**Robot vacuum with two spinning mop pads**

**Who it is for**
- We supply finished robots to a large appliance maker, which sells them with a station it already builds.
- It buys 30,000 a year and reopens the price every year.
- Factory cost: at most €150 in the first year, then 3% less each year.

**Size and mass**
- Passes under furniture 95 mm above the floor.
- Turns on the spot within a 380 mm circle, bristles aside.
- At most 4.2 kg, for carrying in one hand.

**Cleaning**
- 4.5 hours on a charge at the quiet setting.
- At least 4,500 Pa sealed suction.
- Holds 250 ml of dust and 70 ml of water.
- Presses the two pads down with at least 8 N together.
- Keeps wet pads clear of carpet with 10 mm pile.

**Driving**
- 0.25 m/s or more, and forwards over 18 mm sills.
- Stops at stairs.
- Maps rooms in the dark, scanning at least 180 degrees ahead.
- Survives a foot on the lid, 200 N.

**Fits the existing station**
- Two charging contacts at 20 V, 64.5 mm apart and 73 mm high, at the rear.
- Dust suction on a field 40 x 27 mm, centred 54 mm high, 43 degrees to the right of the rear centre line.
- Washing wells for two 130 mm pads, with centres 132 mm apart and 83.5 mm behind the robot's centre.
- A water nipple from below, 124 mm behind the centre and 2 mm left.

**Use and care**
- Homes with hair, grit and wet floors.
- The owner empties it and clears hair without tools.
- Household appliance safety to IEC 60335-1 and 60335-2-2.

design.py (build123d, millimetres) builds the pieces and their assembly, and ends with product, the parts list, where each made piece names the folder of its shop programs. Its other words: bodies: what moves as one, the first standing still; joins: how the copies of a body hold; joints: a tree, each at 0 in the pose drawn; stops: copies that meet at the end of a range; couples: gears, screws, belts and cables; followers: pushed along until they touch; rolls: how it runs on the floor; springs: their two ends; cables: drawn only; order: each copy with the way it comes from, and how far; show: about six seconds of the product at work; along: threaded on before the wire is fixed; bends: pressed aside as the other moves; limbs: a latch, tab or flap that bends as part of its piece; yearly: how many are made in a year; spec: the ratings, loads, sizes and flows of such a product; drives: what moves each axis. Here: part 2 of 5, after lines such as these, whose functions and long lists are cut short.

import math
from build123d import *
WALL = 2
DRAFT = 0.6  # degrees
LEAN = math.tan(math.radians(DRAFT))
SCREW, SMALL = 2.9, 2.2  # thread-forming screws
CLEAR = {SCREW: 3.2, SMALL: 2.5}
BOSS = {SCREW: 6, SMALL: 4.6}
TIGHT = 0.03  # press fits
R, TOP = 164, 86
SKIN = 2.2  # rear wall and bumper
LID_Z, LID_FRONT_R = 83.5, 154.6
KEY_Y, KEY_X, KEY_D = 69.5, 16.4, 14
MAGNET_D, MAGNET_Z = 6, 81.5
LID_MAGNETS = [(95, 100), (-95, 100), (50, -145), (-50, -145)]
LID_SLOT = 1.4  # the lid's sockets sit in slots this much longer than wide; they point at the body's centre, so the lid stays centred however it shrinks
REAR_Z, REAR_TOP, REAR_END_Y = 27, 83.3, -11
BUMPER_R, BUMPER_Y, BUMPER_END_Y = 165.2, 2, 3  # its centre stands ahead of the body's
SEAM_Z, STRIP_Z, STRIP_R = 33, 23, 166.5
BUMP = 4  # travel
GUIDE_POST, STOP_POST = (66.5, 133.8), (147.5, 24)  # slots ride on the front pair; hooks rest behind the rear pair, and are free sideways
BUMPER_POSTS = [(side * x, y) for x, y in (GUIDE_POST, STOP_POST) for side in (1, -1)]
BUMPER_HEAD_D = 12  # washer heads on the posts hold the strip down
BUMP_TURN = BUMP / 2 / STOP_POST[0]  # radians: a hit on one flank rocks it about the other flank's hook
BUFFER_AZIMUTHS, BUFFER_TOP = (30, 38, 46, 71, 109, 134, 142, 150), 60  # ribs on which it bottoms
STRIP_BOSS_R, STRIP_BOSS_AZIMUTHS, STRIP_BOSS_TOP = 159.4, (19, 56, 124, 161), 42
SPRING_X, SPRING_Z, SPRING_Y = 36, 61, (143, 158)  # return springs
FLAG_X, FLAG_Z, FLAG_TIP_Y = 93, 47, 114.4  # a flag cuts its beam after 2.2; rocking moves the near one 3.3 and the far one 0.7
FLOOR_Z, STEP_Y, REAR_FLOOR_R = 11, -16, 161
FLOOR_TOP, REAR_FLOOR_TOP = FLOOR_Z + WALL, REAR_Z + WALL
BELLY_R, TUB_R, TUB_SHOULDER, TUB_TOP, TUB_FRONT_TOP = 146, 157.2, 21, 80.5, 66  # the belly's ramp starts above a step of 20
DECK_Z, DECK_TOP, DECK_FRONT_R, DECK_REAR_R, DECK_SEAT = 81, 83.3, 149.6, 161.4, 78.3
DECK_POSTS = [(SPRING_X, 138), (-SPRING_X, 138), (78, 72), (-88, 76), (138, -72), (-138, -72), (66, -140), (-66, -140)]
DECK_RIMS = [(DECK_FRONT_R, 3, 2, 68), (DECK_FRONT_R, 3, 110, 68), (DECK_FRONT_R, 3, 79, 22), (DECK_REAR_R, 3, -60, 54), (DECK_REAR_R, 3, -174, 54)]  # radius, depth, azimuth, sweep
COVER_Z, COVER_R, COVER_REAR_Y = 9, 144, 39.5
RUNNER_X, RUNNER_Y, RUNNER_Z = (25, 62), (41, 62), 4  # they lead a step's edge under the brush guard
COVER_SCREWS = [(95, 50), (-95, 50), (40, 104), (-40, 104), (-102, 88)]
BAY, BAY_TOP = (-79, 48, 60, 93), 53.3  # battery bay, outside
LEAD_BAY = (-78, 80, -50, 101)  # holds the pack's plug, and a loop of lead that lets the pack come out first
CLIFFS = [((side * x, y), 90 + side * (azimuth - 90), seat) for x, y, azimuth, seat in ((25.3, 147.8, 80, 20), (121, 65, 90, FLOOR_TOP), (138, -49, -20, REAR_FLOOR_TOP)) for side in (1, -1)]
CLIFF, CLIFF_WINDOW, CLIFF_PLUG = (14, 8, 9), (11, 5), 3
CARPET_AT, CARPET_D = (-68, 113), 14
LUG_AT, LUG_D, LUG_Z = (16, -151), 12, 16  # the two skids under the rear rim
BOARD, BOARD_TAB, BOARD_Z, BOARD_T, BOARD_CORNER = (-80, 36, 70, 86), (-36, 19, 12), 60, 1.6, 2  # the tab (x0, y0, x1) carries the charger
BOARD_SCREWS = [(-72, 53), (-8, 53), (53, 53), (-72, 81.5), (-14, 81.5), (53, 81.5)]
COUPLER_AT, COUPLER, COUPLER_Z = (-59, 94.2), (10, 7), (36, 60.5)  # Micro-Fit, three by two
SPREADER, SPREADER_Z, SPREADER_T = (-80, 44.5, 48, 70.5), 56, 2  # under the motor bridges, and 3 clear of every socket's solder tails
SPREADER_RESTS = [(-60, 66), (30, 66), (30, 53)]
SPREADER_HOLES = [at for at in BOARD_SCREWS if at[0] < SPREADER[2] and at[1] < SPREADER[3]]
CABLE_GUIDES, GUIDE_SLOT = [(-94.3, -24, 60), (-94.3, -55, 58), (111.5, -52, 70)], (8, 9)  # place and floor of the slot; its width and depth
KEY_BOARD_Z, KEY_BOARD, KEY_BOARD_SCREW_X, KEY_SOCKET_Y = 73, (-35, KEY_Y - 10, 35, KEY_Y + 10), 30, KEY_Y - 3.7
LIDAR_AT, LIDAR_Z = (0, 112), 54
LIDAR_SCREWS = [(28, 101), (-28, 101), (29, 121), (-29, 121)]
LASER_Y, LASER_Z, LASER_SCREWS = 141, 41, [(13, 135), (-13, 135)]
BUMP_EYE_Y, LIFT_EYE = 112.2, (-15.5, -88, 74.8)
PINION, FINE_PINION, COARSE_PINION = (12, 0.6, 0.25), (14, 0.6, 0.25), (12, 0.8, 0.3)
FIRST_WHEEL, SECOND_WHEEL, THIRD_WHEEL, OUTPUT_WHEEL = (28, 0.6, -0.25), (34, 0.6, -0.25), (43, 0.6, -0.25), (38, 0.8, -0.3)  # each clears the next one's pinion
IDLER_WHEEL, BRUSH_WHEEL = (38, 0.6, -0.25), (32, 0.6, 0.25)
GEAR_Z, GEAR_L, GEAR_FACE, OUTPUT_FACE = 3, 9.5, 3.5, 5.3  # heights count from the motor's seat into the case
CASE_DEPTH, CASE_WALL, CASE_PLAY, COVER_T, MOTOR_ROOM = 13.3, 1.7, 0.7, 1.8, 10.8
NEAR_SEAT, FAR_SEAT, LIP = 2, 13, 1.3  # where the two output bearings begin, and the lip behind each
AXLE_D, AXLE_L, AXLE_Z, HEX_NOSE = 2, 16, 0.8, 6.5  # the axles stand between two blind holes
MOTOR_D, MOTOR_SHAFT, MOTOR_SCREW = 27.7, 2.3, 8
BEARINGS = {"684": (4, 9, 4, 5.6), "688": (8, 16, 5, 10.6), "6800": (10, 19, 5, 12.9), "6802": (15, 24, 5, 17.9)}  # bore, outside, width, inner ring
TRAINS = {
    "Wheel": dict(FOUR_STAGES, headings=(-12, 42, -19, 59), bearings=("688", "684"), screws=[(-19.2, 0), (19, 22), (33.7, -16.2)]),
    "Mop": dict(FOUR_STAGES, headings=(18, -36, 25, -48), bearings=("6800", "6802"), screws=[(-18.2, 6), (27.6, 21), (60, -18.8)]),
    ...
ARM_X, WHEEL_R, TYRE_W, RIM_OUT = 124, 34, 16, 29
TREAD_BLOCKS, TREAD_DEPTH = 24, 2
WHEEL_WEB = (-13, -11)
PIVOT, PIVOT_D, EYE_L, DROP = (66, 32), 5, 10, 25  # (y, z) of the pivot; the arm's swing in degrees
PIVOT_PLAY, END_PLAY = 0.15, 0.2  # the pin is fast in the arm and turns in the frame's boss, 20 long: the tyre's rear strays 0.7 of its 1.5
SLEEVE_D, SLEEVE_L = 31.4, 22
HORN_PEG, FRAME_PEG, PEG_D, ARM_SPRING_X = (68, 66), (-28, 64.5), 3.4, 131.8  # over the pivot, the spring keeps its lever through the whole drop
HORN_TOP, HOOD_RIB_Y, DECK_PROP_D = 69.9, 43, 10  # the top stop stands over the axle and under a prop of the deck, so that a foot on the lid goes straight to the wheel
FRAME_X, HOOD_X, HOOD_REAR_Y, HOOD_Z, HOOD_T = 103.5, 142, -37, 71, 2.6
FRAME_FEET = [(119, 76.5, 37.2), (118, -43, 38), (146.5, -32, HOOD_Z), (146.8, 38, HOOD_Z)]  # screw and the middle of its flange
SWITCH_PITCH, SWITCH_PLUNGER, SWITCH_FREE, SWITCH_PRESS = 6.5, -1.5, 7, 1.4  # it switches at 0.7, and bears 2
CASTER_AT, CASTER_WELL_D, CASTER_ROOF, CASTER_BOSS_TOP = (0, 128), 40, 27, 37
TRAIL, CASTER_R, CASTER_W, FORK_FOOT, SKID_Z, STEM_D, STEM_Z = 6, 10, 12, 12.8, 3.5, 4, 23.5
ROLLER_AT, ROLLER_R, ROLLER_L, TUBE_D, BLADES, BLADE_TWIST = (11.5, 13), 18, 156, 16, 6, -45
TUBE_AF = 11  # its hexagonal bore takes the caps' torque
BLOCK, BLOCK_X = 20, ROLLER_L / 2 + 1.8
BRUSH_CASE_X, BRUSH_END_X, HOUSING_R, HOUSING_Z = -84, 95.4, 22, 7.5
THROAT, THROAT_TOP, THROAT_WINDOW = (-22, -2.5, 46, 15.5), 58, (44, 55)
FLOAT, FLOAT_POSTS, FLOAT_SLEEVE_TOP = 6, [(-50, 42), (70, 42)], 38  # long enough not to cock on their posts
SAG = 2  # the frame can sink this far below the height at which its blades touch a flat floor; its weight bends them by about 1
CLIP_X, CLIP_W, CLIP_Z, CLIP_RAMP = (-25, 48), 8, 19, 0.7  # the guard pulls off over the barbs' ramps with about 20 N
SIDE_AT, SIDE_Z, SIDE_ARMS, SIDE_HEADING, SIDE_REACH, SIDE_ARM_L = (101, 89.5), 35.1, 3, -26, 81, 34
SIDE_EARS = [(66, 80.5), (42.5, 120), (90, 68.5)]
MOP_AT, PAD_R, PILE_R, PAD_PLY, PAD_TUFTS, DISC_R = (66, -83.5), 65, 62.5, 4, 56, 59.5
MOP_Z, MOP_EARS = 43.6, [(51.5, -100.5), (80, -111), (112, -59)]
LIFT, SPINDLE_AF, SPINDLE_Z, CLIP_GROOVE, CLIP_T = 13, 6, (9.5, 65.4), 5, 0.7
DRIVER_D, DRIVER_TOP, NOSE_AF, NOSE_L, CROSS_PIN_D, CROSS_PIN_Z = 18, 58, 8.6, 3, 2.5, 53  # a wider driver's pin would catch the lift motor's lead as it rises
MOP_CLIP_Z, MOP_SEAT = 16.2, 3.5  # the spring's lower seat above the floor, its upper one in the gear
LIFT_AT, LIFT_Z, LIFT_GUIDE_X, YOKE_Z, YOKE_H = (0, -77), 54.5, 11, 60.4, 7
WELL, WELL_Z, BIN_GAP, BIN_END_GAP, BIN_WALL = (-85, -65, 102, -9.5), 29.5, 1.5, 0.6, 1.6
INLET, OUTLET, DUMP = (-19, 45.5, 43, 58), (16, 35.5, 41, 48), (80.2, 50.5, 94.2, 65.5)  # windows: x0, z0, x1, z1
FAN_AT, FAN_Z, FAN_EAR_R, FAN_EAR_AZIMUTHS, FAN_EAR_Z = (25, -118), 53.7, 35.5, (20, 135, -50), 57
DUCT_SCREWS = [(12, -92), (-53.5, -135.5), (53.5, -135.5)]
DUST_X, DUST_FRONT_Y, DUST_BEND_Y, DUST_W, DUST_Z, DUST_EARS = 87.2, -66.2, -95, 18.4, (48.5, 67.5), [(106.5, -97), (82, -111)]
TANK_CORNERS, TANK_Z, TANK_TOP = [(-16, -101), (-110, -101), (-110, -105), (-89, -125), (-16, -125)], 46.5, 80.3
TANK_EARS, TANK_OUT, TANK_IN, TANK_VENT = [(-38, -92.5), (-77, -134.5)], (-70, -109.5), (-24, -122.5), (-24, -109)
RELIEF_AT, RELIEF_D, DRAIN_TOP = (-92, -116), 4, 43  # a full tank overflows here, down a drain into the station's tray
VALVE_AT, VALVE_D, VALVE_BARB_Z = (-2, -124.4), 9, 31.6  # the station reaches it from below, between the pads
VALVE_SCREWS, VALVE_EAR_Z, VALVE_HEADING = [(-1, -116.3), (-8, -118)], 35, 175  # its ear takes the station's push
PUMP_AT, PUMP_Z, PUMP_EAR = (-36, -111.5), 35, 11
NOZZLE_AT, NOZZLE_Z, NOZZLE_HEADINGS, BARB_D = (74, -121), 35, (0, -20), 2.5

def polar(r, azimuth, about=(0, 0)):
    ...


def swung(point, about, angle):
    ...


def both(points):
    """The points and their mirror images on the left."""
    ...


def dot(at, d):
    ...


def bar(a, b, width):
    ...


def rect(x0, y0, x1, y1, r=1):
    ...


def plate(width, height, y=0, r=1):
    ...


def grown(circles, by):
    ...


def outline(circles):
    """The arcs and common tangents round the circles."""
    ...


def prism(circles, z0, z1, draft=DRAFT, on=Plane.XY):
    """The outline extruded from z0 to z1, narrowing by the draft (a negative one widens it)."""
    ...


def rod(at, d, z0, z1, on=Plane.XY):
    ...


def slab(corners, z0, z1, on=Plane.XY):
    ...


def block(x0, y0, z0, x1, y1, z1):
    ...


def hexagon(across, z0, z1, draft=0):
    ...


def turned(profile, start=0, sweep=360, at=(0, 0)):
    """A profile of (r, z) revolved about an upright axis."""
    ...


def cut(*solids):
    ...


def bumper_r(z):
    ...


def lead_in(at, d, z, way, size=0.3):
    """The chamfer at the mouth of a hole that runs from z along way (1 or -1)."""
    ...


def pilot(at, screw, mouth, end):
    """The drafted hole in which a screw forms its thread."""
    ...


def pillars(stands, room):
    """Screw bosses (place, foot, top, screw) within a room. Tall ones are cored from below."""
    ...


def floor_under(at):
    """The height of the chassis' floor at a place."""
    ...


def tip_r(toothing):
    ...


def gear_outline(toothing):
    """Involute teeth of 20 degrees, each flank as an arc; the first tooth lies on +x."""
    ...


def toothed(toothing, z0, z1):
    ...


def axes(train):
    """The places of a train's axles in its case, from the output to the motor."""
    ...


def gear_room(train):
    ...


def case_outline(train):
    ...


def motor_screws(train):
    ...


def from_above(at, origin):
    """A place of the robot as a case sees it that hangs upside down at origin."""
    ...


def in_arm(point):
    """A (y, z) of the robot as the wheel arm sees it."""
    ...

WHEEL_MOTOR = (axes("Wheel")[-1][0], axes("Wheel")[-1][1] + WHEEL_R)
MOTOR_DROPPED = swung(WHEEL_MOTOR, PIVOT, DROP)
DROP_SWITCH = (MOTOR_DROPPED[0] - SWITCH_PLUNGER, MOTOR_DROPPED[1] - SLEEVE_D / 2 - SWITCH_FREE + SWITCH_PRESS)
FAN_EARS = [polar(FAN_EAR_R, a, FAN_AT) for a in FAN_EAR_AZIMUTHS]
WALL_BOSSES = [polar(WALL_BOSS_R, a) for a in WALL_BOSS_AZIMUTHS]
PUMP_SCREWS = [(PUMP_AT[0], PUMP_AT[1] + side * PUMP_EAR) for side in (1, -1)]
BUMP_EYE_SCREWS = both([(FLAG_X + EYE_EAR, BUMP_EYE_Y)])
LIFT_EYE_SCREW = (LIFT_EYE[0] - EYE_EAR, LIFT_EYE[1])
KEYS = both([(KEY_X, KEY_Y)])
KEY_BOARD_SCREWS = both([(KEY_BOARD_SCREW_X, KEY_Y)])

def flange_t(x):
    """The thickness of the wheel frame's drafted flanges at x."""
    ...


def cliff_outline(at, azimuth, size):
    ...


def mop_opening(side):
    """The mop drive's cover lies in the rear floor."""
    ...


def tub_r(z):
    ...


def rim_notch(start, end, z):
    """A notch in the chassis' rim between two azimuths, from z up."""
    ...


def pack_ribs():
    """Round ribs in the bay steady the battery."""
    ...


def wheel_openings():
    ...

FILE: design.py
def make_chassis():
    inner_r = TUB_R - 2.8
    belly = turned([(0, FLOOR_Z + 1), (BELLY_R - 0.3, FLOOR_Z + 1), (TUB_R - 1.4, TUB_SHOULDER + 0.2), (TUB_R - 1.4, TOP), (0, TOP)], -90)  # up to the middle of the wall
    with BuildPart() as chassis:
        # A tub in front, and behind it a raised floor, under which the pads lift
        add(turned([(0, FLOOR_Z), (BELLY_R, FLOOR_Z), (TUB_R, TUB_SHOULDER), (tub_r(TUB_TOP), TUB_TOP), (0, TUB_TOP)], -90))
        cut(slab([(-170, 0), (STEP_Y + 0.4, 0), (STEP_Y, REAR_Z), (STEP_Y, REAR_FLOOR_TOP), (STEP_Y + 0.8, 90), (-170, 90)], -170, 170, Plane.YZ))
        room = turned([(0, FLOOR_TOP), (BELLY_R - 0.6, FLOOR_TOP), (inner_r, TUB_SHOULDER - 0.4), (inner_r + (TOP - TUB_SHOULDER) * LEAN, TOP), (0, TOP)], -90)
        cut(room - slab([(-170, 0), (STEP_Y + WALL + 0.4, 0), (STEP_Y + WALL, REAR_FLOOR_TOP), (-170, REAR_FLOOR_TOP)], -170, 170, Plane.YZ))
        add(rod((0, 0), 2 * REAR_FLOOR_R, REAR_Z, REAR_FLOOR_TOP) & block(-170, -170, 0, 170, STEP_Y, TOP))
        # The rim stays under the lidar's beam, and is notched for the lasers and for the bumper's tabs, bosses and flags
        cut(prism(rect(-170, BUMPER_END_Y + 5, 170, 170), TUB_FRONT_TOP, TOP, -DRAFT), rim_notch(74.5, 105.5, LASER_Z - 4))
        for start, end, boss in ((4.5, 24, STRIP_BOSS_AZIMUTHS[0]), (51, 67.5, STRIP_BOSS_AZIMUTHS[1])):
            cut(rim_notch(start, end, SEAM_Z - WALL), rim_notch(180 - end, 180 - start, SEAM_Z - WALL))
            cut(rim_notch(boss - 2.5, boss + 1.5, SEAM_Z - 4.5), rim_notch(178.5 - boss, 182.5 - boss, SEAM_Z - 4.5))
        rocked = lambda azimuth: polar(BUMP / 2, azimuth)[1] + BUMP_TURN * abs(polar(GUIDE_POST[1], azimuth)[0])
        crest = lambda azimuth: bumper_r(TUB_SHOULDER) - SKIN + polar(BUMPER_Y, azimuth)[1] - max(polar(BUMP, azimuth)[1], rocked(azimuth)) - 0.02
        add([prism(bar(polar(TUB_R - 1.3, a), polar(crest(a) - 1.2, a), 2.4), TUB_SHOULDER, BUFFER_TOP) for a in BUFFER_AZIMUTHS])
        # Battery bay, caster well, skids, sensor pockets, domes for the cover's screws, water nozzles
        add([prism(rect(*BAY, 6), FLOOR_Z + 1, BAY_TOP), prism(rect(*LEAD_BAY, 4), FLOOR_Z + 1, BAY_TOP), prism(dot(CASTER_AT, CASTER_WELL_D + 2 * WALL), FLOOR_TOP - 0.5, CASTER_ROOF + WALL) & belly])
        add([prism(dot(CASTER_AT, STEM_D + 4), CASTER_BOSS_TOP, CASTER_ROOF + 1, -DRAFT)] + [prism(dot(at, 13.4), FLOOR_Z + 1, FLOOR_TOP + 2.3, 1) for at in COVER_SCREWS])
        add([turned([(0, LUG_Z), (LUG_D / 2 - 2, LUG_Z), (LUG_D / 2 - 0.6, LUG_Z + 0.6), (LUG_D / 2, LUG_Z + 2), (LUG_D / 2 + 0.3, REAR_Z), (0, REAR_Z)], at=at) for at in both([LUG_AT])])
        for at, a, seat in CLIFFS:
            pocket = prism(grown(cliff_outline(at, a, CLIFF), 1.5), seat + 3, (REAR_Z if at[1] < STEP_Y else FLOOR_Z) + 1, -DRAFT)
            add(pocket if at[1] < STEP_Y else pocket & belly)
        add([prism(dot(CARPET_AT, CARPET_D + 3), FLOOR_TOP, FLOOR_TOP + 3, 1), prism(dot(RELIEF_AT, RELIEF_D + 5), REAR_FLOOR_TOP, DRAIN_TOP)] + [prism(dot(at, BARB_D + 3), REAR_FLOOR_TOP, NOZZLE_Z, 2) for at in both([NOZZLE_AT])])
        add([prism(bar((x - 2, SPRING_Y[0] - 1), (x + 2, SPRING_Y[0] - 1), 2), SPRING_Z + 4, FLOOR_TOP + 0.5, -DRAFT) for x in (SPRING_X, -SPRING_X)])
        # Rests for the heat spreader, and forks that hold the harness
        add([prism(dot(at, 7.4), BAY_TOP, SPREADER_Z, 1) for at in SPREADER_HOLES] + [prism(bar((x - 4, y), (x + 4, y), 1.6), BAY_TOP, SPREADER_Z, 1) for x, y in SPREADER_RESTS])
        for x, y, z in CABLE_GUIDES:
            prongs = [(x + side * (GUIDE_SLOT[0] / 2 + 1.5), y) for side in (1, -1)]
            add([prism(bar(*prongs, 1.3), z, REAR_FLOOR_TOP, -DRAFT)] + [prism(dot(at, 3), z + GUIDE_SLOT[1], REAR_FLOOR_TOP, -DRAFT) for at in prongs])
        # Guide posts for the bumper and for the brush frame
        guides = [(at, SEAM_Z + 0.3) for at in BUMPER_POSTS] + [(at, FLOAT_SLEEVE_TOP + FLOAT) for at in FLOAT_POSTS]
        add([prism(dot(at, 5.6), top, FLOOR_Z, -DRAFT) & belly for at, top in guides])
        cut(*[pilot(at, SCREW, top, top - 10) for at, top in guides], *[prism(dot(at, 3), top - 10, FLOOR_Z - 1, -DRAFT) for at, top in guides])
        # Screw bosses
        tops = [(at, DECK_SEAT) for at in DECK_POSTS] + [(at, LIDAR_Z) for at in LIDAR_SCREWS] + [(at, SIDE_Z - WALL) for at in SIDE_EARS]
        tops += [(at, MOP_Z - WALL) for at in both(MOP_EARS)] + [(at, FAN_EAR_Z - 2) for at in FAN_EARS] + [(at, TANK_Z) for at in TANK_EARS]
        tops += [((x, y), z - flange_t(abs(x)) / 2) for x, y, z in both(FRAME_FEET)]
        small = [(at, FLAG_Z - 1) for at in BUMP_EYE_SCREWS] + [(LIFT_EYE_SCREW, LIFT_EYE[2] - 1)] + [(at, PUMP_Z) for at in PUMP_SCREWS] + [(at, VALVE_EAR_Z) for at in VALVE_SCREWS]
        pillars([(at, floor_under(at), top, SCREW) for at, top in tops] + [(at, floor_under(at), top, SMALL) for at, top in small]
                + [(at, BAY_TOP, BOARD_Z, SMALL) for at in BOARD_SCREWS] + [(at, CASTER_ROOF + WALL, LASER_Z, SMALL) for at in LASER_SCREWS], belly)
        add([prism(bar((x + side * 4.4, y - 1.8), (x + side * 3.6, y + 3.8), 4), SEAM_Z - 3, FLOOR_Z, -DRAFT) & belly for side, (x, y, _) in zip((1, -1), both(FRAME_FEET[3:]))])  # ties that boss to the rim
        add([prism(dot(at, BOSS[SCREW]), FLOOR_TOP + 2, FLOOR_TOP + 10) for at in COVER_SCREWS])
        # Hollows and openings
        cut(prism(grown(rect(*BAY, 6), -WALL), FLOOR_Z, BAY_TOP - WALL), prism(grown(rect(*LEAD_BAY, 4), -WALL), FLOOR_Z, BAY_TOP - WALL), prism(dot(CASTER_AT, CASTER_WELL_D), FLOOR_Z - 1, CASTER_ROOF),
            *[prism(dot(at, 9.8), FLOOR_Z, FLOOR_TOP + 0.4, 1) for at in COVER_SCREWS], *[prism(dot(at, LUG_D - 3.6), REAR_FLOOR_TOP, LUG_Z + WALL, 2) for at in both([LUG_AT])],
            *[prism(grown(cliff_outline(at, a, CLIFF), 0.05), seat, seat + 4, 0) for at, a, seat in CLIFFS], rod(CARPET_AT, CARPET_D + 0.1, FLOOR_TOP, FLOOR_TOP + 4))
        add([prism(dot(at, 3), BAY_TOP - 1, FLOOR_TOP + 4) for at in pack_ribs()])
        cut(rod(CASTER_AT, STEM_D + 0.2, CASTER_ROOF, CASTER_BOSS_TOP), prism(plate(COUPLER[0] + 0.2, COUPLER[1] + 0.2, 0, 0.3), BAY_TOP - WALL, BAY_TOP, 0, Plane((*COUPLER_AT, 0))), rod(CARPET_AT, CARPET_D - 3, FLOOR_Z, FLOOR_TOP),
            rod(SIDE_AT, 14, FLOOR_Z, FLOOR_TOP), rod(VALVE_AT, VALVE_D + 0.1, REAR_Z, REAR_FLOOR_TOP + 2), *[pilot(at, SCREW, FLOOR_TOP, FLOOR_TOP + 10) for at in COVER_SCREWS],
            *[prism(cliff_outline(at, a, CLIFF_WINDOW), seat, FLOOR_Z - 1, -1) for at, a, seat in CLIFFS],
            *[rod(at, BARB_D - 0.05, REAR_Z, NOZZLE_Z) for at in both([NOZZLE_AT])], prism(dot(RELIEF_AT, RELIEF_D + 1.6), DRAIN_TOP, REAR_Z, -DRAFT), *[rod(at, CLEAR[SCREW], REAR_Z, REAR_FLOOR_TOP) for at in WALL_BOSSES + DUCT_SCREWS],
            *[prism(o, REAR_Z, REAR_FLOOR_TOP, 0) for side in (1, -1) for o in mop_opening(side)])
        cut(prism(rect(-FRAME_X + 1, STEP_Y + WALL + 1.5, FRAME_X - 1, 38.2, 2), FLOOR_Z, FLOOR_TOP, 0))  # main brush
        cut(*wheel_openings())
    return chassis.part


def well_y(z, end):
    """The outside of the bin well's rear (end 1) or front (end 3) wall at a height."""
    return WELL[end] + (DECK_Z - z) * LEAN * (1 if end == 1 else -1)


def windows():
    """The well's openings; the bin shares the first two."""
    return [prism(rect(*INLET, 2), -WELL[3] - 4, -WELL[3] + 8, 0, Plane.XZ), prism(rect(*OUTLET, 2), 57, 68, 0, Plane.XZ), prism(rect(*DUMP, 2), 57, 68, 0, Plane.XZ)]


def make_deck():
    slots = [[polar(math.hypot(x, y) + way * LID_SLOT / 2, math.degrees(math.atan2(y, x))) for way in (1, -1)] for x, y in LID_MAGNETS]
    with BuildPart() as deck:
        with BuildSketch(Plane.XY.offset(DECK_Z)):
            Circle(DECK_REAR_R)
            with Locations((0, REAR_END_Y - 1)):
                Rectangle(400, 200, align=(Align.CENTER, Align.MIN), mode=Mode.SUBTRACT)
            Circle(DECK_FRONT_R)
            with Locations(*DECK_POSTS):
                Circle(5.6)
        extrude(amount=DECK_TOP - DECK_Z)
        add([prism(rect(*WELL, 4), DECK_Z, WELL_Z)] + [prism(dot(at, 9.4), DECK_Z, DECK_SEAT, 1) for at in DECK_POSTS] + [prism(bar(*ends, 12), DECK_Z, MAGNET_Z - 3.5, 1) for ends in slots])
        add([prism(dot(at, BOSS[SMALL]), KEY_BOARD_Z + BOARD_T, DECK_Z, -DRAFT) for at in KEY_BOARD_SCREWS] + [prism(dot(at, BOSS[SMALL]), DUST_Z[1] + 1.6, DECK_Z, -DRAFT) for at in DUST_EARS])
        add([prism(bar((x - 2, y), (x + 2, y), 1.6), YOKE_Z + YOKE_H + LIFT, DECK_Z, -1) for x, y in both([(LIFT_GUIDE_X + 6, LIFT_AT[1])])])  # the yoke's top stops
        prop_z = HOOD_Z + flange_t(ARM_X) / 2 + 0.2
        add([prism(dot(at, DECK_PROP_D), DECK_Z, prop_z) - prism(dot(at, DECK_PROP_D - 3.4), DECK_Z, prop_z, -DRAFT) for at in both([(ARM_X + 1.5, 0)])])  # props over the wheels
        add([prism(bar(a, b, 1.4), DECK_Z, DECK_Z - 3, 1) for a, b in (((-30, 2), (95, 2)), ((-30, 30), (95, 30)), ((-125, 52), (125, 52)), ((-100, 88), (-30, 88)), ((30, 88), (100, 88)))])  # ribs
        add([turned([(r - 2.2, DECK_Z), (r - 2.05, DECK_Z - depth), (r - 0.45, DECK_Z - depth), (r - 0.3, DECK_Z)], start, sweep) for r, depth, start, sweep in DECK_RIMS])
        cut(prism(grown(rect(*WELL, 4), -WALL), DECK_TOP, WELL_Z + WALL), *[prism(dot(at, 6.4), DECK_TOP, DECK_SEAT + 1.8, 1) for at in DECK_POSTS], *[prism(bar(*ends, MAGNET_D + 3.2), MAGNET_Z, DECK_TOP, 0) for ends in slots])
        cut(rod(((WELL[0] + WELL[2]) / 2, (WELL[1] + WELL[3]) / 2), 10, WELL_Z + WALL - 0.3, WELL_Z + WALL))  # clears the mark of the bin's sprue
        cut(*windows(), *[rod(at, CLEAR[SCREW], DECK_SEAT, DECK_TOP) for at in DECK_POSTS], *[rod(at, MAGNET_D + 0.1, MAGNET_Z - 2, MAGNET_Z) for at in LID_MAGNETS],
            *[rod(at, KEY_D + 0.5, DECK_Z, DECK_TOP) for at in KEYS], prism(bar((-3, KEY_Y), (3, KEY_Y), 2.3), DECK_Z, DECK_TOP, 0),
            *[pilot(at, SMALL, KEY_BOARD_Z + BOARD_T, DECK_Z) for at in KEY_BOARD_SCREWS], *[pilot(at, SMALL, DUST_Z[1] + 1.6, DECK_Z) for at in DUST_EARS])
        add([prism(dot(at, MAGNET_D + 3.4), DECK_TOP, LID_Z, 1) - rod(at, MAGNET_D + 0.4, DECK_TOP, LID_Z) for at in both([(125, 20), (110, -100)])])  # pads under the lid
    return deck.part


def make_bottom_cover():
    with BuildPart() as cover:
        with BuildSketch(Plane.XY.offset(COVER_Z)):
            Circle(COVER_R)
            with Locations((0, COVER_REAR_Y)):
                Rectangle(400, 200, align=(Align.CENTER, Align.MAX), mode=Mode.SUBTRACT)
            with Locations(*both([(ARM_X + 17, 38)])):
                RectangleRounded(40, 40, 3, mode=Mode.SUBTRACT)
            with Locations(*[(x * 1.1, y - 6) for (x, y), _, _ in CLIFFS[2:4]]):  # the flank sensors look down past it
                RectangleRounded(38, 20, 3, mode=Mode.SUBTRACT)
            with Locations((0, CASTER_AT[1] + 10)):
                SlotCenterToCenter(20, CASTER_WELL_D + 0.4, rotation=90, mode=Mode.SUBTRACT)
            with Locations(SIDE_AT, CARPET_AT):
                Circle(7, mode=Mode.SUBTRACT)
        extrude(amount=FLOOR_Z - COVER_Z)
        cut(turned([(COVER_R - 2.2, COVER_Z), (COVER_R + 1, COVER_Z), (COVER_R + 1, FLOOR_Z)], -90))  # the belly's ramp runs on over its rim
        back, front = RUNNER_Y
        with Locations(*both([(x, 0) for x in RUNNER_X])):
            add(Solid.make_loft([Pos(0, 0, COVER_Z) * outline(bar((0, back), (0, front), 1.8)), Pos(0, 0, RUNNER_Z) * outline(bar((0, back), (0, back + 2), 1.6))], ruled=True))
        add([prism(dot(at, 9.4), FLOOR_Z, FLOOR_TOP + 0.4, 1) for at in COVER_SCREWS])
        cut(*[prism(dot(at, 6.4), COVER_Z, FLOOR_TOP - 1.4, 1) for at in COVER_SCREWS])
        cut(*[rod(at, CLEAR[SCREW], COVER_Z, FLOOR_TOP + 1) for at in COVER_SCREWS])
    return cover.part


# ======== Gears and their cases

def web(z0, z1, inner, outer):
    """The recess that thins a gear to its web, from its face at z0."""
    return turned([(inner, z0), (outer, z0), (outer - 0.3, z1), (inner + 0.3, z1)])


def compound_gear(wheel, pinion=None):
    with BuildPart() as gear:
        extrude(gear_outline(wheel), GEAR_FACE, dir=(0, 0, 1))
        add(toothed(pinion, GEAR_FACE, GEAR_L) if pinion else prism(dot((0, 0), 5.6), GEAR_FACE, GEAR_L))
        cut(web(0, 1.6, 2.8, tip_r(wheel) - 3.1), rod((0, 0), AXLE_D + 0.2, 0, GEAR_L))
    return gear.part


def make_first_gear():
    return compound_gear(FIRST_WHEEL, FINE_PINION)


def make_second_gear():
    return compound_gear(SECOND_WHEEL, FINE_PINION)


def make_third_gear():
    return compound_gear(THIRD_WHEEL, COARSE_PINION)


def make_idler():
    return compound_gear(IDLER_WHEEL)


PINION_Z, PINION_L, PINION_BORE = 2.6, 4.6, MOTOR_SHAFT - 0.01


def make_pinion():
    with BuildPart() as pinion:
        extrude(gear_outline(PINION), PINION_L, dir=(0, 0, 1))
        cut(rod((0, 0), PINION_BORE, 0, PINION_L))
    return pinion.part


def inward_gear(toothing):
    """An output gear whose shaft leaves on the motor's side, through a 688 bearing; its tail runs in a 684."""
    top, journal, tail = GEAR_Z + GEAR_L, BEARINGS["688"], BEARINGS["684"]
    add([toothed(toothing, top - OUTPUT_FACE, top), prism(dot((0, 0), 9.4), NEAR_SEAT, top - OUTPUT_FACE, -1.5), rod((0, 0), journal[0] + TIGHT, NEAR_SEAT - journal[2], NEAR_SEAT),
         rod((0, 0), tail[3] - 0.2, top, FAR_SEAT), rod((0, 0), tail[0] + TIGHT, FAR_SEAT, FAR_SEAT + tail[2])])
    cut(web(top, top - 2.8, 2.9, tip_r(toothing) - 3.8))


def make_wheel_gear():
    with BuildPart() as gear:
        inward_gear(OUTPUT_WHEEL)
        add(hexagon(HEX_NOSE, NEAR_SEAT - BEARINGS["688"][2], WHEEL_WEB[1], DRAFT))
        cut(pilot((0, 0), SCREW, WHEEL_WEB[1], 1), prism(dot((0, 0), 2.1), FAR_SEAT + 4, 2.5))
    return gear.part


TONGUE_T, TONGUE_L, SLOT_NOSE = 3, 6, -8.7


def make_brush_gear():
    with BuildPart() as gear:
        inward_gear(BRUSH_WHEEL)
        add(prism(dot((0, 0), 7.9), NEAR_SEAT - BEARINGS["688"][2], SLOT_NOSE, 1.5))
        cut(prism(plate(12, TONGUE_T + 0.2), SLOT_NOSE + 4.2, SLOT_NOSE, -DRAFT), prism(dot((0, 0), 2.6), SLOT_NOSE, 3), prism(dot((0, 0), 2.1), FAR_SEAT + 4, 4.5))  # the roller's tongue drops into the slot
    return gear.part


SIDE_NOSE, SIDE_SNAP = 27, 23  # the nose's end, and the middle of the notches in its corners, which slides in the mould form


def make_side_gear():
    journal, tail = BEARINGS["688"], BEARINGS["684"]
    with BuildPart() as gear:
        add([toothed(OUTPUT_WHEEL, GEAR_Z, GEAR_Z + OUTPUT_FACE), prism(dot((0, 0), 9.4), FAR_SEAT, GEAR_Z + OUTPUT_FACE, -DRAFT), rod((0, 0), journal[0] + TIGHT, FAR_SEAT, FAR_SEAT + journal[2]),
             hexagon(HEX_NOSE, FAR_SEAT + journal[2], SIDE_NOSE, DRAFT), rod((0, 0), tail[3] - 0.2, NEAR_SEAT, GEAR_Z), rod((0, 0), tail[0] + TIGHT, NEAR_SEAT - tail[2], NEAR_SEAT)])
        cut(web(GEAR_Z, GEAR_Z + 2.8, 2.9, tip_r(OUTPUT_WHEEL) - 3.4), prism(dot((0, 0), 2.3), SIDE_NOSE, FAR_SEAT + 1), prism(dot((0, 0), 2.1), NEAR_SEAT - 4, FAR_SEAT - 0.5))
        cut(turned([(3.28, SIDE_SNAP - 0.75), (5, SIDE_SNAP - 0.75), (5, SIDE_SNAP + 0.75), (3.28, SIDE_SNAP + 0.75)]))  # the hub snaps in here
    return gear.part


def make_mop_gear():
    """Hollow: the spindle slides in its hexagon, and the spring lies in its bore. Its nose carries the driver."""
    top, near, far = GEAR_Z + GEAR_L, BEARINGS["6800"], BEARINGS["6802"]
    with BuildPart() as gear:
        add([toothed(OUTPUT_WHEEL, top - OUTPUT_FACE, top), prism(dot((0, 0), near[3] - 0.2), NEAR_SEAT, top - OUTPUT_FACE, -DRAFT), rod((0, 0), near[0] + TIGHT, NEAR_SEAT - near[2], NEAR_SEAT),
             rod((0, 0), far[3] - 0.8, top, FAR_SEAT), rod((0, 0), far[0] + TIGHT, FAR_SEAT, FAR_SEAT + far[2]), hexagon(NOSE_AF, NEAR_SEAT - near[2], NEAR_SEAT - near[2] - NOSE_L)])
        cut(web(top, top - 3, 8.7, 12.2), hexagon(SPINDLE_AF + 0.2, NEAR_SEAT - near[2] - NOSE_L, MOP_SEAT, -DRAFT), prism(dot((0, 0), 9.4), MOP_SEAT, 9.2, -1), prism(dot((0, 0), 11.7), 9, FAR_SEAT + far[2], -DRAFT))
    return gear.part


def gear_case(train):
    """Plate, wall, screw bosses, motor seat, axle holes and bearing seat."""
    _, outside, width, inner = BEARINGS[TRAINS[train]["bearings"][0]]
    axles, motor, seat = axes(train)[1:-1], axes(train)[-1], NEAR_SEAT - width
    add([prism(grown(case_outline(train), 0.2), 0, CASE_DEPTH, 1), prism(dot((0, 0), outside + 3.6), 0, seat - LIP)] + [prism(dot(at, BOSS[SMALL] + 0.6), 0, CASE_DEPTH) for at in TRAINS[train]["screws"]])
    cut(prism(gear_room(train), WALL, CASE_DEPTH, -1))
    add([rod(at, 5, WALL, GEAR_Z - 0.2) for at in axles])
    cut(rod((0, 0), outside - TIGHT, seat, NEAR_SEAT), rod((0, 0), (outside + inner) / 2, seat - LIP, seat), lead_in((0, 0), outside, NEAR_SEAT, -1), rod(motor, 10.1, 0, WALL),
        *[rod(at, AXLE_D - 0.02, AXLE_Z, GEAR_Z) for at in axles], *[rod(at, 2.8, 0, WALL) for at in motor_screws(train)], *[pilot(at, SMALL, CASE_DEPTH, 7.2 if train == "Brush" else WALL) for at in TRAINS[train]["screws"]])


def ears(train, places, origin):
    """Flat ears on a case's plate."""
    places = [from_above(at, origin) for at in places]
    nearest = lambda at: min(gear_room(train), key=lambda c: math.dist(at, c[:2]) - c[2])
    add([prism(bar(at, swung(polar(nearest(at)[2], 0, nearest(at)), nearest(at)[:2], math.degrees(math.atan2(at[1] - nearest(at)[1], at[0] - nearest(at)[0]))), 7), 0, WALL, 0) for at in places])
    cut(*[rod(at, CLEAR[SCREW], 0, WALL) for at in places])


def gear_cover(train):
    _, outside, width, inner = BEARINGS[TRAINS[train]["bearings"][1]]
    axles, screws, top = axes(train)[1:-1], TRAINS[train]["screws"], CASE_DEPTH + COVER_T
    with BuildPart() as cover:
        add([prism(case_outline(train), CASE_DEPTH, top, 0)] + [rod(at, BOSS[SMALL] + 0.4, CASE_DEPTH, top) for at in screws])
        add([prism(dot((0, 0), outside + 3.4), FAR_SEAT, FAR_SEAT + width + LIP)] + [prism(dot(at, 4.8), GEAR_Z + GEAR_L + 0.2, AXLE_Z + AXLE_L + 1.2, 1) for at in axles])
        cut(rod((0, 0), outside - TIGHT, FAR_SEAT, FAR_SEAT + width), rod((0, 0), (outside + inner) / 2, FAR_SEAT, FAR_SEAT + width + LIP), lead_in((0, 0), outside, FAR_SEAT, 1),
            *[rod(at, AXLE_D + 0.1, GEAR_Z + GEAR_L, AXLE_Z + AXLE_L + 0.2) for at in axles], *[lead_in(at, AXLE_D, GEAR_Z + GEAR_L + 0.2, 1) for at in axles], *[rod(at, CLEAR[SMALL], CASE_DEPTH, top) for at in screws])
    return cover.part


def left_hand(part, about=Plane.XZ):
    with BuildPart() as left:
        add(part)
        mirror(about=about, mode=Mode.REPLACE)
    return left.part


def make_right_arm():
    """The wheel's gear case is its swing arm."""
    motor, pivot, peg = axes("Wheel")[-1], in_arm(PIVOT), in_arm(HORN_PEG)
    with BuildPart() as arm:
        add([prism(dot(pivot, 9.6) + dot((pivot[0] - 9, pivot[1] + 4), 12), 0, WALL, 2), prism(dot(pivot, 9.4), 0, EYE_L), prism(bar((pivot[0] - 3.6, pivot[1] + 0.9), (pivot[0] - 9, pivot[1] + 2.4), 2), 0, EYE_L - 0.5)])
        add(prism(dot(in_arm((0, HORN_TOP - 5)), 10) + bar((-10, 12), (10, 14), 4), 0, 3, 0))  # the top stop
        add(prism(dot(peg, 7) + bar((peg[0] - 14, peg[1] - 6), (peg[0] - 3, peg[1] - 14), 4), 0, 3, 0))  # the spring's horn
        add([prism(dot(peg, PEG_D), 3, 12, 1), prism(dot(motor, SLEEVE_D + 0.4), WALL, -SLEEVE_L, 0.55)])
        cut(prism(dot(motor, MOTOR_D + 0.3), 0, -SLEEVE_L, -0.55))
        gear_case("Wheel")
        cut(rod(pivot, PIVOT_D - TIGHT, 0, EYE_L), prism(dot(pivot, PIVOT_D + 0.6), EYE_L, EYE_L - 2.5, 9))
    return arm.part


def make_left_arm():
    return left_hand(make_right_arm())


def make_right_arm_cover():
    return gear_cover("Wheel")


def make_left_arm_cover():
    return left_hand(make_right_arm_cover())


def make_right_mop_case():
    with BuildPart() as case:
        ears("Mop", MOP_EARS, MOP_AT)
        gear_case("Mop")
    return case.part


def make_left_mop_case():
    return left_hand(make_right_mop_case())


def make_right_mop_cover():
    return gear_cover("Mop")


def make_left_mop_cover():
    return left_hand(make_right_mop_cover())


def make_side_case():
    with BuildPart() as case:
        ears("Side", SIDE_EARS, SIDE_AT)
        gear_case("Side")
    return case.part


def make_side_cover():
    return gear_cover("Side")


def make_brush_case():
    with BuildPart() as case:
        gear_case("Brush")
        cut(*[pilot(at, SMALL, 0, 5.6) for at in TRAINS["Brush"]["screws"][:2]])  # for the screws that come through the frame
    return case.part


def make_brush_cover():
    return gear_cover("Brush")


# ======== Wheels and caster

WHEEL_Z = (-1 - TYRE_W, -1)  # as the arm sees it
WHEEL_MID = sum(WHEEL_Z) / 2


def rim_profile():
    return [(RIM_OUT - 0.15, WHEEL_Z[0]), (RIM_OUT, WHEEL_MID), (RIM_OUT - 0.15, WHEEL_Z[1])]


def make_wheel():
    (low, high), nose = WHEEL_WEB, NEAR_SEAT - BEARINGS["688"][2]
    with BuildPart() as wheel:
        add(turned([(0, low), (RIM_OUT - 2, low), (RIM_OUT - 1.9, WHEEL_Z[0]), *rim_profile(), (RIM_OUT - 1.85, WHEEL_Z[1]), (RIM_OUT - 2, high), (0, high)]))
        add([prism(dot((0, 0), 10.6), nose, high, -DRAFT), turned([(10.8, high), (12.4, high), (12.25, WHEEL_Z[1]), (10.95, WHEEL_Z[1])])])  # hub, and the ring round the dust cap
        add([prism(bar(polar(12.2, a), polar(RIM_OUT - 1.8, a), 1.4), high, -4) for a in range(30, 360, 60)])
        cut(hexagon(HEX_NOSE + 0.1, nose, high, DRAFT), rod((0, 0), CLEAR[SCREW], low, high))
    return wheel.part


def make_tyre():
    base, pitch = WHEEL_R - TREAD_DEPTH, 360 / TREAD_BLOCKS
    with BuildPart() as tyre:
        add(turned([*rim_profile(), (base - 0.15, WHEEL_Z[1]), (base, WHEEL_MID), (base - 0.15, WHEEL_Z[0])], pitch / 2))
        for row, edge in enumerate(WHEEL_Z):  # two staggered rows of blocks
            lug = Solid.make_loft([Wire([Edge.make_three_point_arc(*[(*polar(r, a), z) for a in (-half, 0, half)]), *Wire.make_polygon([(*polar(q, a), z) for q, a in ((r, half), (base - 1, half), (base - 1, -half), (r, -half))], close=False).edges()])
                                   for z, r, half in ((WHEEL_MID, WHEEL_R, 0.31 * pitch), (edge, WHEEL_R - 0.15, 0.29 * pitch))], ruled=True)
            with PolarLocations(0, TREAD_BLOCKS, start_angle=row * pitch / 2):
                add(lug)
    return tyre.part

def make_right_wheel_frame():
    """A side plate with the pivot, and a hood over the wheel; drawn in (y, z), along x."""
    side, inner = Plane.YZ, FRAME_X + WALL
    (fx, fy, fz), (rx, ry, rz), *outer_feet = FRAME_FEET
    with BuildPart() as frame:
        with BuildSketch(side.offset(FRAME_X)):
            Polygon((STEP_Y + 3, 14.5), (PIVOT[0] + 4.8, 14.5), (PIVOT[0] + 4.8, fz - HOOD_T / 2), (fy + 5, fz - HOOD_T / 2), (fy + 5, fz + 4), (70, 62), (58, HOOD_Z + HOOD_T / 2), (HOOD_REAR_Y - HOOD_T / 2, HOOD_Z + HOOD_T / 2),
                    (HOOD_REAR_Y - HOOD_T / 2, rz + 9), (ry - 5, rz + 2), (ry - 5, rz - 2), (HOOD_REAR_Y - HOOD_T / 2, REAR_FLOOR_TOP + 0.5), (STEP_Y + 3, REAR_FLOOR_TOP + 0.5), align=None)
        extrude(amount=WALL, dir=(1, 0, 0))
        cut(prism(dot(WHEEL_MOTOR, SLEEVE_D + 1.6) + dot(swung(WHEEL_MOTOR, PIVOT, DROP / 2), SLEEVE_D + 1.4) + dot(MOTOR_DROPPED, SLEEVE_D), FRAME_X, inner, 0, side))  # its end stops the arm's drop
        flange = lambda a, b, x, t=HOOD_T: prism(bar(a, b, t - 2 * WALL * LEAN), inner, x, DRAFT, side)
        add([flange((HOOD_REAR_Y, REAR_FLOOR_TOP + 2), (HOOD_REAR_Y, HOOD_Z - 0.5), HOOD_X - 0.5), flange((HOOD_REAR_Y + 0.5, HOOD_Z), (47, HOOD_Z), HOOD_X), flange((HOOD_REAR_Y + 0.5, FRAME_PEG[1]), FRAME_PEG, ARM_X + 3, PEG_D + 0.8),
             flange((PIVOT[0] + 1.5, fz), (fy + 3.5, fz), ARM_X - 0.5), flange((ry - 3.5, rz), (HOOD_REAR_Y - 0.3, rz), rx + 4.5)])
        add([prism(bar((y - 3, z), (y + 3, z), flange_t(HOOD_X)), HOOD_X, x + 3, DRAFT, side) for x, y, z in outer_feet])
        add(prism(bar((HOOD_RIB_Y, HOOD_Z + 0.3), (HOOD_RIB_Y, HOOD_Z + 4.7), HOOD_T), FRAME_X, HOOD_X - 0.5, DRAFT, side))
        add([prism(dot(FRAME_PEG, PEG_D), ARM_X + 3, ARM_X + 12, 1, side), prism(dot(PIVOT, 9) + dot((PIVOT[0] + 3.1, fz), 2), FRAME_X, ARM_X - END_PLAY, DRAFT, side)]
            + [rod((DROP_SWITCH[0] + k * SWITCH_PITCH / 2, DROP_SWITCH[1]), 1.9, inner, inner + 5.5, side) for k in (1, -1)])
        cut(*[prism(dot(polar(1.45, a, PIVOT), 2.6), FRAME_X, ARM_X, -DRAFT, side) for a in range(45, 360, 90)])  # grease grooves; only the four lands between them have no draft
        cut(rod(PIVOT, PIVOT_D + PIVOT_PLAY, FRAME_X, ARM_X, side), side.location * lead_in(PIVOT, PIVOT_D + PIVOT_PLAY, ARM_X - END_PLAY, -1),
            *[prism(bar((x, y), (x + 8, y), CLEAR[SCREW]) + dot((x + 8, y), CLEAR[SCREW] + 0.3), z - 1.6, z + 1.6, 0) for x, y, z in FRAME_FEET])
        cut(rod(STOP_POST, BUMPER_HEAD_D + 1, HOOD_Z - HOOD_T, HOOD_Z + HOOD_T))  # the bumper's screw passes here
    return frame.part


def make_left_wheel_frame():
    return left_hand(make_right_wheel_frame(), Plane.YZ)


HEAD_D, HEAD_H = 7, 1.6
PIVOT_GROOVE = (4, ARM_X + EYE_L - FRAME_X + END_PLAY, 0.75)  # DIN 6799: diameter, distance from the head, width
PIVOT_PIN_L = PIVOT_GROOVE[1] + 2.4


def headed_pin(d, length, groove):
    """Its head bears on z = 0, and its shank points to -z."""
    root, start, width = groove
    add(turned([(0, HEAD_H), (HEAD_D / 2 - 0.3, HEAD_H), (HEAD_D / 2, HEAD_H - 0.3), (HEAD_D / 2, 0), (d / 2, 0), (d / 2, 0.5 - length), (d / 2 - 0.3, -length), (0, -length)]))
    cut(turned([(root / 2, -start), (d, -start), (d, -start - width), (root / 2, -start - width)]))


def make_pivot_pin():
    with BuildPart() as pin:
        headed_pin(PIVOT_D, PIVOT_PIN_L, PIVOT_GROOVE)
    return pin.part


STEM_GROOVE = (3.2, CASTER_BOSS_TOP + 0.15 - STEM_Z, 0.65)  # DIN 6799: diameter, distance from the head, width
STEM_L = STEM_GROOVE[1] + 2.4


def make_caster_stem():
    with BuildPart() as stem:
        headed_pin(STEM_D, STEM_L, STEM_GROOVE)
    return stem.part


def make_caster_fork():
    r, foot, cheek = CASTER_WELL_D / 2 - 1.3, FORK_FOOT, CASTER_W / 2 + 0.4
    with BuildPart() as fork:
        add(prism(dot((0, 0), 2 * r), foot, STEM_Z + WALL))
        fillet(fork.edges().group_by(Axis.Z)[-1], 3)
        cut(turned([(0, foot), (r - 1.7, foot), (r - 1.9, STEM_Z - 1.2), (r - 3.1, STEM_Z), (0, STEM_Z)]))
        inside = turned([(0, foot), (r - 1, foot), (r - 1.2, STEM_Z + 0.5), (0, STEM_Z + 0.5)])
        skid = slab([(-14.4, foot), (-1.6, SKID_Z), (9, SKID_Z), (14.4, foot)], -12, 12, Plane.YZ)  # its ramp leads a step's edge to the roller
        cheeks = [prism(rect(side * (cheek + 1.1) - 1.1, -18, side * (cheek + 1.1) + 1.1, 18, 0.8), STEM_Z + 0.5, SKID_Z - 1) for side in (1, -1)]
        add([solid & room for solid in cheeks for room in (inside, skid)])
        add(rod((0, 0), STEM_D + 4, STEM_Z + WALL, CASTER_ROOF))
        cut(rod((0, 0), STEM_D - TIGHT, STEM_Z, CASTER_ROOF), rod((TRAIL, CASTER_R), 3 - TIGHT, -12, 12, Plane.YZ))
    return fork.part


def make_caster_roller():
    half = CASTER_W / 2
    with BuildPart() as roller:
        with BuildSketch(Plane.XZ):
            with BuildLine():
                ThreePointArc((CASTER_R - 1.3, -half), (CASTER_R, 0), (CASTER_R - 1.3, half))
                Polyline((CASTER_R - 1.3, half), (1.68, half), (1.6, 0), (1.68, -half), (CASTER_R - 1.3, -half))
            make_face()
        revolve(axis=Axis.Z)
        cut(web(half, 1, 3.2, CASTER_R - 2.7), web(-half, -1, 3.2, CASTER_R - 2.7))
    return roller.part


# ======== Main brush

def housing_section(r, x0, x1):
    """The roller's housing, round above and drafted below."""
    y, z = ROLLER_AT[1], ROLLER_R
    return prism([(y, z, r), (y, z - 40, r + 0.6)], x0, x1, 0, Plane.YZ) & block(-150, -50, HOUSING_Z, 150, 100, 100)


def block_seats():
    return [prism(rect(ROLLER_AT[0] + side * (BLOCK_X + 3) - 4, ROLLER_AT[1] - BLOCK / 2 - 0.35, ROLLER_AT[0] + side * (BLOCK_X + 3) + 4, ROLLER_AT[1] + BLOCK / 2 + 0.35, 0.6), HOUSING_Z, ROLLER_R + BLOCK / 2 + 0.05) for side in (1, -1)]


def brush_case_screws():
    """(y, z) of the screws that hold the gear case on the frame."""
    return [(ROLLER_AT[1] + v, ROLLER_R + u) for u, v in TRAINS["Brush"]["screws"][:2]]


CLIP_Y = HOUSING_R + 0.9  # the catch pads' faces, from the roller's axis


def brush_mouth():
    """The open end of the housing, where the gear case's bearing enters."""
    return housing_section(HOUSING_R - WALL, BRUSH_CASE_X, 0) & prism(rect(-120, -50, ROLLER_AT[0] - BLOCK_X - 3.6, 80), HOUSING_Z, 60)


def make_brush_frame():
    (x, y), end = ROLLER_AT, BLOCK_X + 1.9
    with BuildPart() as frame:
        add(housing_section(HOUSING_R, BRUSH_CASE_X, 110) & prism(rect(-120, -50, BRUSH_END_X, 80), HOUSING_Z, 60))
        add([prism(rect(*THROAT, 3), ROLLER_R + 6, THROAT_TOP)] + [prism(dot(at, 9.8), FLOOR_TOP + SAG, FLOAT_SLEEVE_TOP) for at in FLOAT_POSTS]
            + [prism(rect(px - 1.2, y + HOUSING_R - 10, px + 1.2, py - 4), HOUSING_Z, FLOAT_SLEEVE_TOP - 1) for px, py in FLOAT_POSTS]
            + [prism(rect(cx - CLIP_W / 2, y - CLIP_Y, cx + CLIP_W / 2, y + CLIP_Y, 0.4), HOUSING_Z, CLIP_Z) for cx in CLIP_X])
        for sy, sz in brush_case_screws():  # lugs for the gear case
            add(prism(rect(BRUSH_CASE_X - 3, sy - 3.4, BRUSH_CASE_X + WALL, sy + 3.4 + 5 * (sy < y), 0.8), sz + 3.4, HOUSING_Z, -DRAFT) & block(BRUSH_CASE_X, -50, 0, 0, 80, 90))
        cut(housing_section(HOUSING_R - WALL, -110, 110) & prism(rect(x - end, -50, x + end, 80), HOUSING_Z, 60), brush_mouth(), prism(grown(rect(*THROAT, 3), -WALL), ROLLER_R + 6, THROAT_TOP - WALL))
        cut(*block_seats(), prism(rect(THROAT[0] + 4, THROAT_WINDOW[0], THROAT[2] - 4, THROAT_WINDOW[1], 2), -THROAT[1] - 5, -THROAT[1] + 3, 0, Plane.XZ), *[prism(dot(at, 6.4), FLOOR_TOP + SAG, FLOAT_SLEEVE_TOP, 0.55) for at in FLOAT_POSTS],
            *[rod(at, CLEAR[SMALL], BRUSH_CASE_X, BRUSH_CASE_X + 3, Plane.YZ) for at in brush_case_screws()])
    return frame.part


BOOT_LIP_Y = well_y(50, 3) - 0.4  # drawn into the well's wall, on which it presses


def make_throat_boot():
    """A rubber bellows; its lip stays on the bin well while the frame floats."""
    (x0, y, x1, _), (z0, z1) = THROAT, THROAT_WINDOW
    folds = [(-y - 0.25, 0), (-y + 1.2, 0.1), (-y + 3.4, 2.1), (-y + 4.8, 2.3), (-BOOT_LIP_Y, 5.2)]
    shell = lambda more: Solid.make_loft([Plane.XZ.offset(depth) * outline(grown(rect(x0 + 4, z0, x1 - 4, z1, 2), flare + more)) for depth, flare in folds], ruled=True)
    with BuildPart() as boot:
        add(shell(1.6))
        cut(shell(0))
    return boot.part


GUARD_Z = HOUSING_Z - WALL


def make_brush_guard():
    x, y = ROLLER_AT
    with BuildPart() as guard:
        add(prism(rect(BRUSH_CASE_X + 0.5, y - CLIP_Y - 1.6, BRUSH_END_X, y + CLIP_Y + 1.6, 2), GUARD_Z, HOUSING_Z, 0))
        chamfer(guard.edges().group_by(Axis.Z)[0], 0.8)
        cut(prism(rect(x - BLOCK_X, y - 15, x + BLOCK_X, y + 15, 3), GUARD_Z, HOUSING_Z, 0))
        add([prism(bar((x + side * (BLOCK_X + 2.4), y - 8), (x + side * (BLOCK_X + 2.4), y + 8), 1.6), HOUSING_Z, ROLLER_R - BLOCK / 2, 0) for side in (1, -1)])  # they carry the bearing blocks
        for cx in CLIP_X:
            for side in (1, -1):
                hook = [(0.2, HOUSING_Z), (1.5, HOUSING_Z), (1.25, CLIP_Z + 3.2), (0.3, CLIP_Z + 3.2), (-0.7, CLIP_Z + CLIP_RAMP + 0.4), (-0.7, CLIP_Z + CLIP_RAMP), (0.05, CLIP_Z - 0.15)]
                add(slab([(y + side * (CLIP_Y + u), z) for u, z in hook], cx - 4, cx + 4, Plane.YZ) & prism(rect(cx - 3.5, -50, cx + 3.5, 80), HOUSING_Z, CLIP_Z + 4))
                cut(slab([(y + side * (CLIP_Y + u), z) for u, z in ((0.22, GUARD_Z), (0.2, HOUSING_Z), (-1.5, HOUSING_Z), (-1.5, GUARD_Z))], cx - 3.8, cx + 3.8, Plane.YZ))  # lets the mould form the barb
    return guard.part


FLOOR_BLADE = [(3, 0), (-3, 0), (-3, -1), (1, -1), (-2.5, -GUARD_Z), (-1.5, -GUARD_Z), (3, -0.6)]  # (y, z): a foot, and a thin lip that trails on the floor


def make_floor_blade():
    with BuildPart() as blade:
        with BuildSketch(Plane.YZ):
            Polygon(*FLOOR_BLADE, align=None)
        extrude(amount=ROLLER_L / 2, both=True)
    return blade.part


def make_roller_tube():
    with BuildPart() as tube:
        with BuildSketch():
            Circle(TUBE_D / 2)
            RegularPolygon(TUBE_AF / 2, 6, major_radius=False, mode=Mode.SUBTRACT)
        extrude(amount=ROLLER_L / 2, both=True)
    return tube.part


def make_roller_blades():
    """Six blades in a V, whose ends lead and sweep the dust to the middle."""
    section = Face(Wire.make_polygon([(TUBE_D / 2 + 0.6, -1), (ROLLER_R, -0.5), (ROLLER_R, 0.5), (TUBE_D / 2 + 0.6, 1)]))
    half = Solid.extrude_linear_with_rotation(section, (0, 0, 0), (0, 0, ROLLER_L / 2), BLADE_TWIST)
    with BuildPart() as blades:
        Cylinder(TUBE_D / 2 + 1.5, ROLLER_L)
        with PolarLocations(0, BLADES, start_angle=7.5):
            add([half, half.mirror(Plane.XY)])
        Cylinder(TUBE_D / 2, ROLLER_L, mode=Mode.SUBTRACT)
    return blades.part


def make_roller_cap():
    """Both ends are alike; z = 0 is the tube's end."""
    seat = BLOCK_X - ROLLER_L / 2
    end = seat + BEARINGS["688"][2]
    with BuildPart() as cap:
        add(turned([(0, 0), (11, 0), (11, seat - 0.5), (5.2, seat - 0.5), (5.2, seat), (4 + TIGHT / 2, seat), (4 + TIGHT / 2, end), (0, end)]))
        add([hexagon(TUBE_AF + 0.08, 0, -4), hexagon(TUBE_AF + 0.08, -4, -8, 3)])
        add(prism(plate(7, TONGUE_T, 0, 0.8), end, end + TONGUE_L))
        cut(prism(dot((0, 0), 8), -8, -0.6, 1), prism(dot((0, 0), 4.6), -1, end - 1.6, 1))
    return cap.part


def make_bearing_block():
    """z = 0 is the face toward the roller."""
    _, outside, width, inner = BEARINGS["688"]
    with BuildPart() as holder:
        add([prism(plate(BLOCK, BLOCK + 4, 0, 2), 0, 1.5, 0), prism(plate(BLOCK, BLOCK, 0, 5), 1.5, width + 1.5)])
        cut(rod((0, 0), outside - TIGHT, 0, width), rod((0, 0), (outside + inner) / 2, 0, width + 1.5), lead_in((0, 0), outside, 0, 1))
    return holder.part


# ======== Side brush and mops

SIDE_HUB_TOP = SIDE_Z - SIDE_NOSE
TUFT_ROOT, TUFT_Z = SIDE_ARM_L - 6, 4.9


def make_side_brush():
    with BuildPart() as hub:
        add(turned([(0, SIDE_HUB_TOP), (11, SIDE_HUB_TOP), (14.5, 6.5), (15, 3.2), (13.2, 3.2), (12.6, 5.4), (10, SIDE_HUB_TOP - WALL), (0, SIDE_HUB_TOP - WALL)]))
        add(prism(dot((0, 0), 10.6), SIDE_Z - FAR_SEAT - BEARINGS["688"][2], SIDE_HUB_TOP, -DRAFT))
        with PolarLocations(0, SIDE_ARMS):
            add(prism(dot((16.2, 0), 5.6) + dot((SIDE_ARM_L - 2.4, 0), 4.8), 3.2, 6.3, 3))
        with PolarLocations(0, SIDE_ARMS):
            add(prism(bar((TUFT_ROOT + 1.3, 0), (SIDE_ARM_L + 2, 0), 2.6), 3.2, TUFT_Z, 0), mode=Mode.SUBTRACT)  # beds for the tufts
        cut(Rot(0, 0, -SIDE_HEADING) * hexagon(HEX_NOSE - 0.1, SIDE_HUB_TOP, SIDE_Z, -DRAFT))
        snap = SIDE_Z - SIDE_SNAP
        add(turned([(3.35, snap - 0.2), (4.1, snap - 1.2), (4.1, snap + 1.2), (3.35, snap + 0.2)]))  # a bead in the socket's corners; it gives way when the hub is pulled
    return hub.part


def make_bristle_tuft():
    """It fans out and droops to the floor."""
    rows = [(TUFT_ROOT + 1.4, 2.5, TUFT_Z - 0.8, 1.6), (SIDE_ARM_L + 0.5, 2.5, TUFT_Z - 0.8, 1.6), (60, 3.8, 2.1, 1.6), (SIDE_REACH, 6, 0.8, 1.5)]
    with BuildPart() as tuft:
        for x, width, z, height in rows:
            with BuildSketch(Plane.YZ.offset(x)):
                with Locations((0, z)):
                    RectangleRounded(width, height, 0.6)
        loft(ruled=True)
    return tuft.part
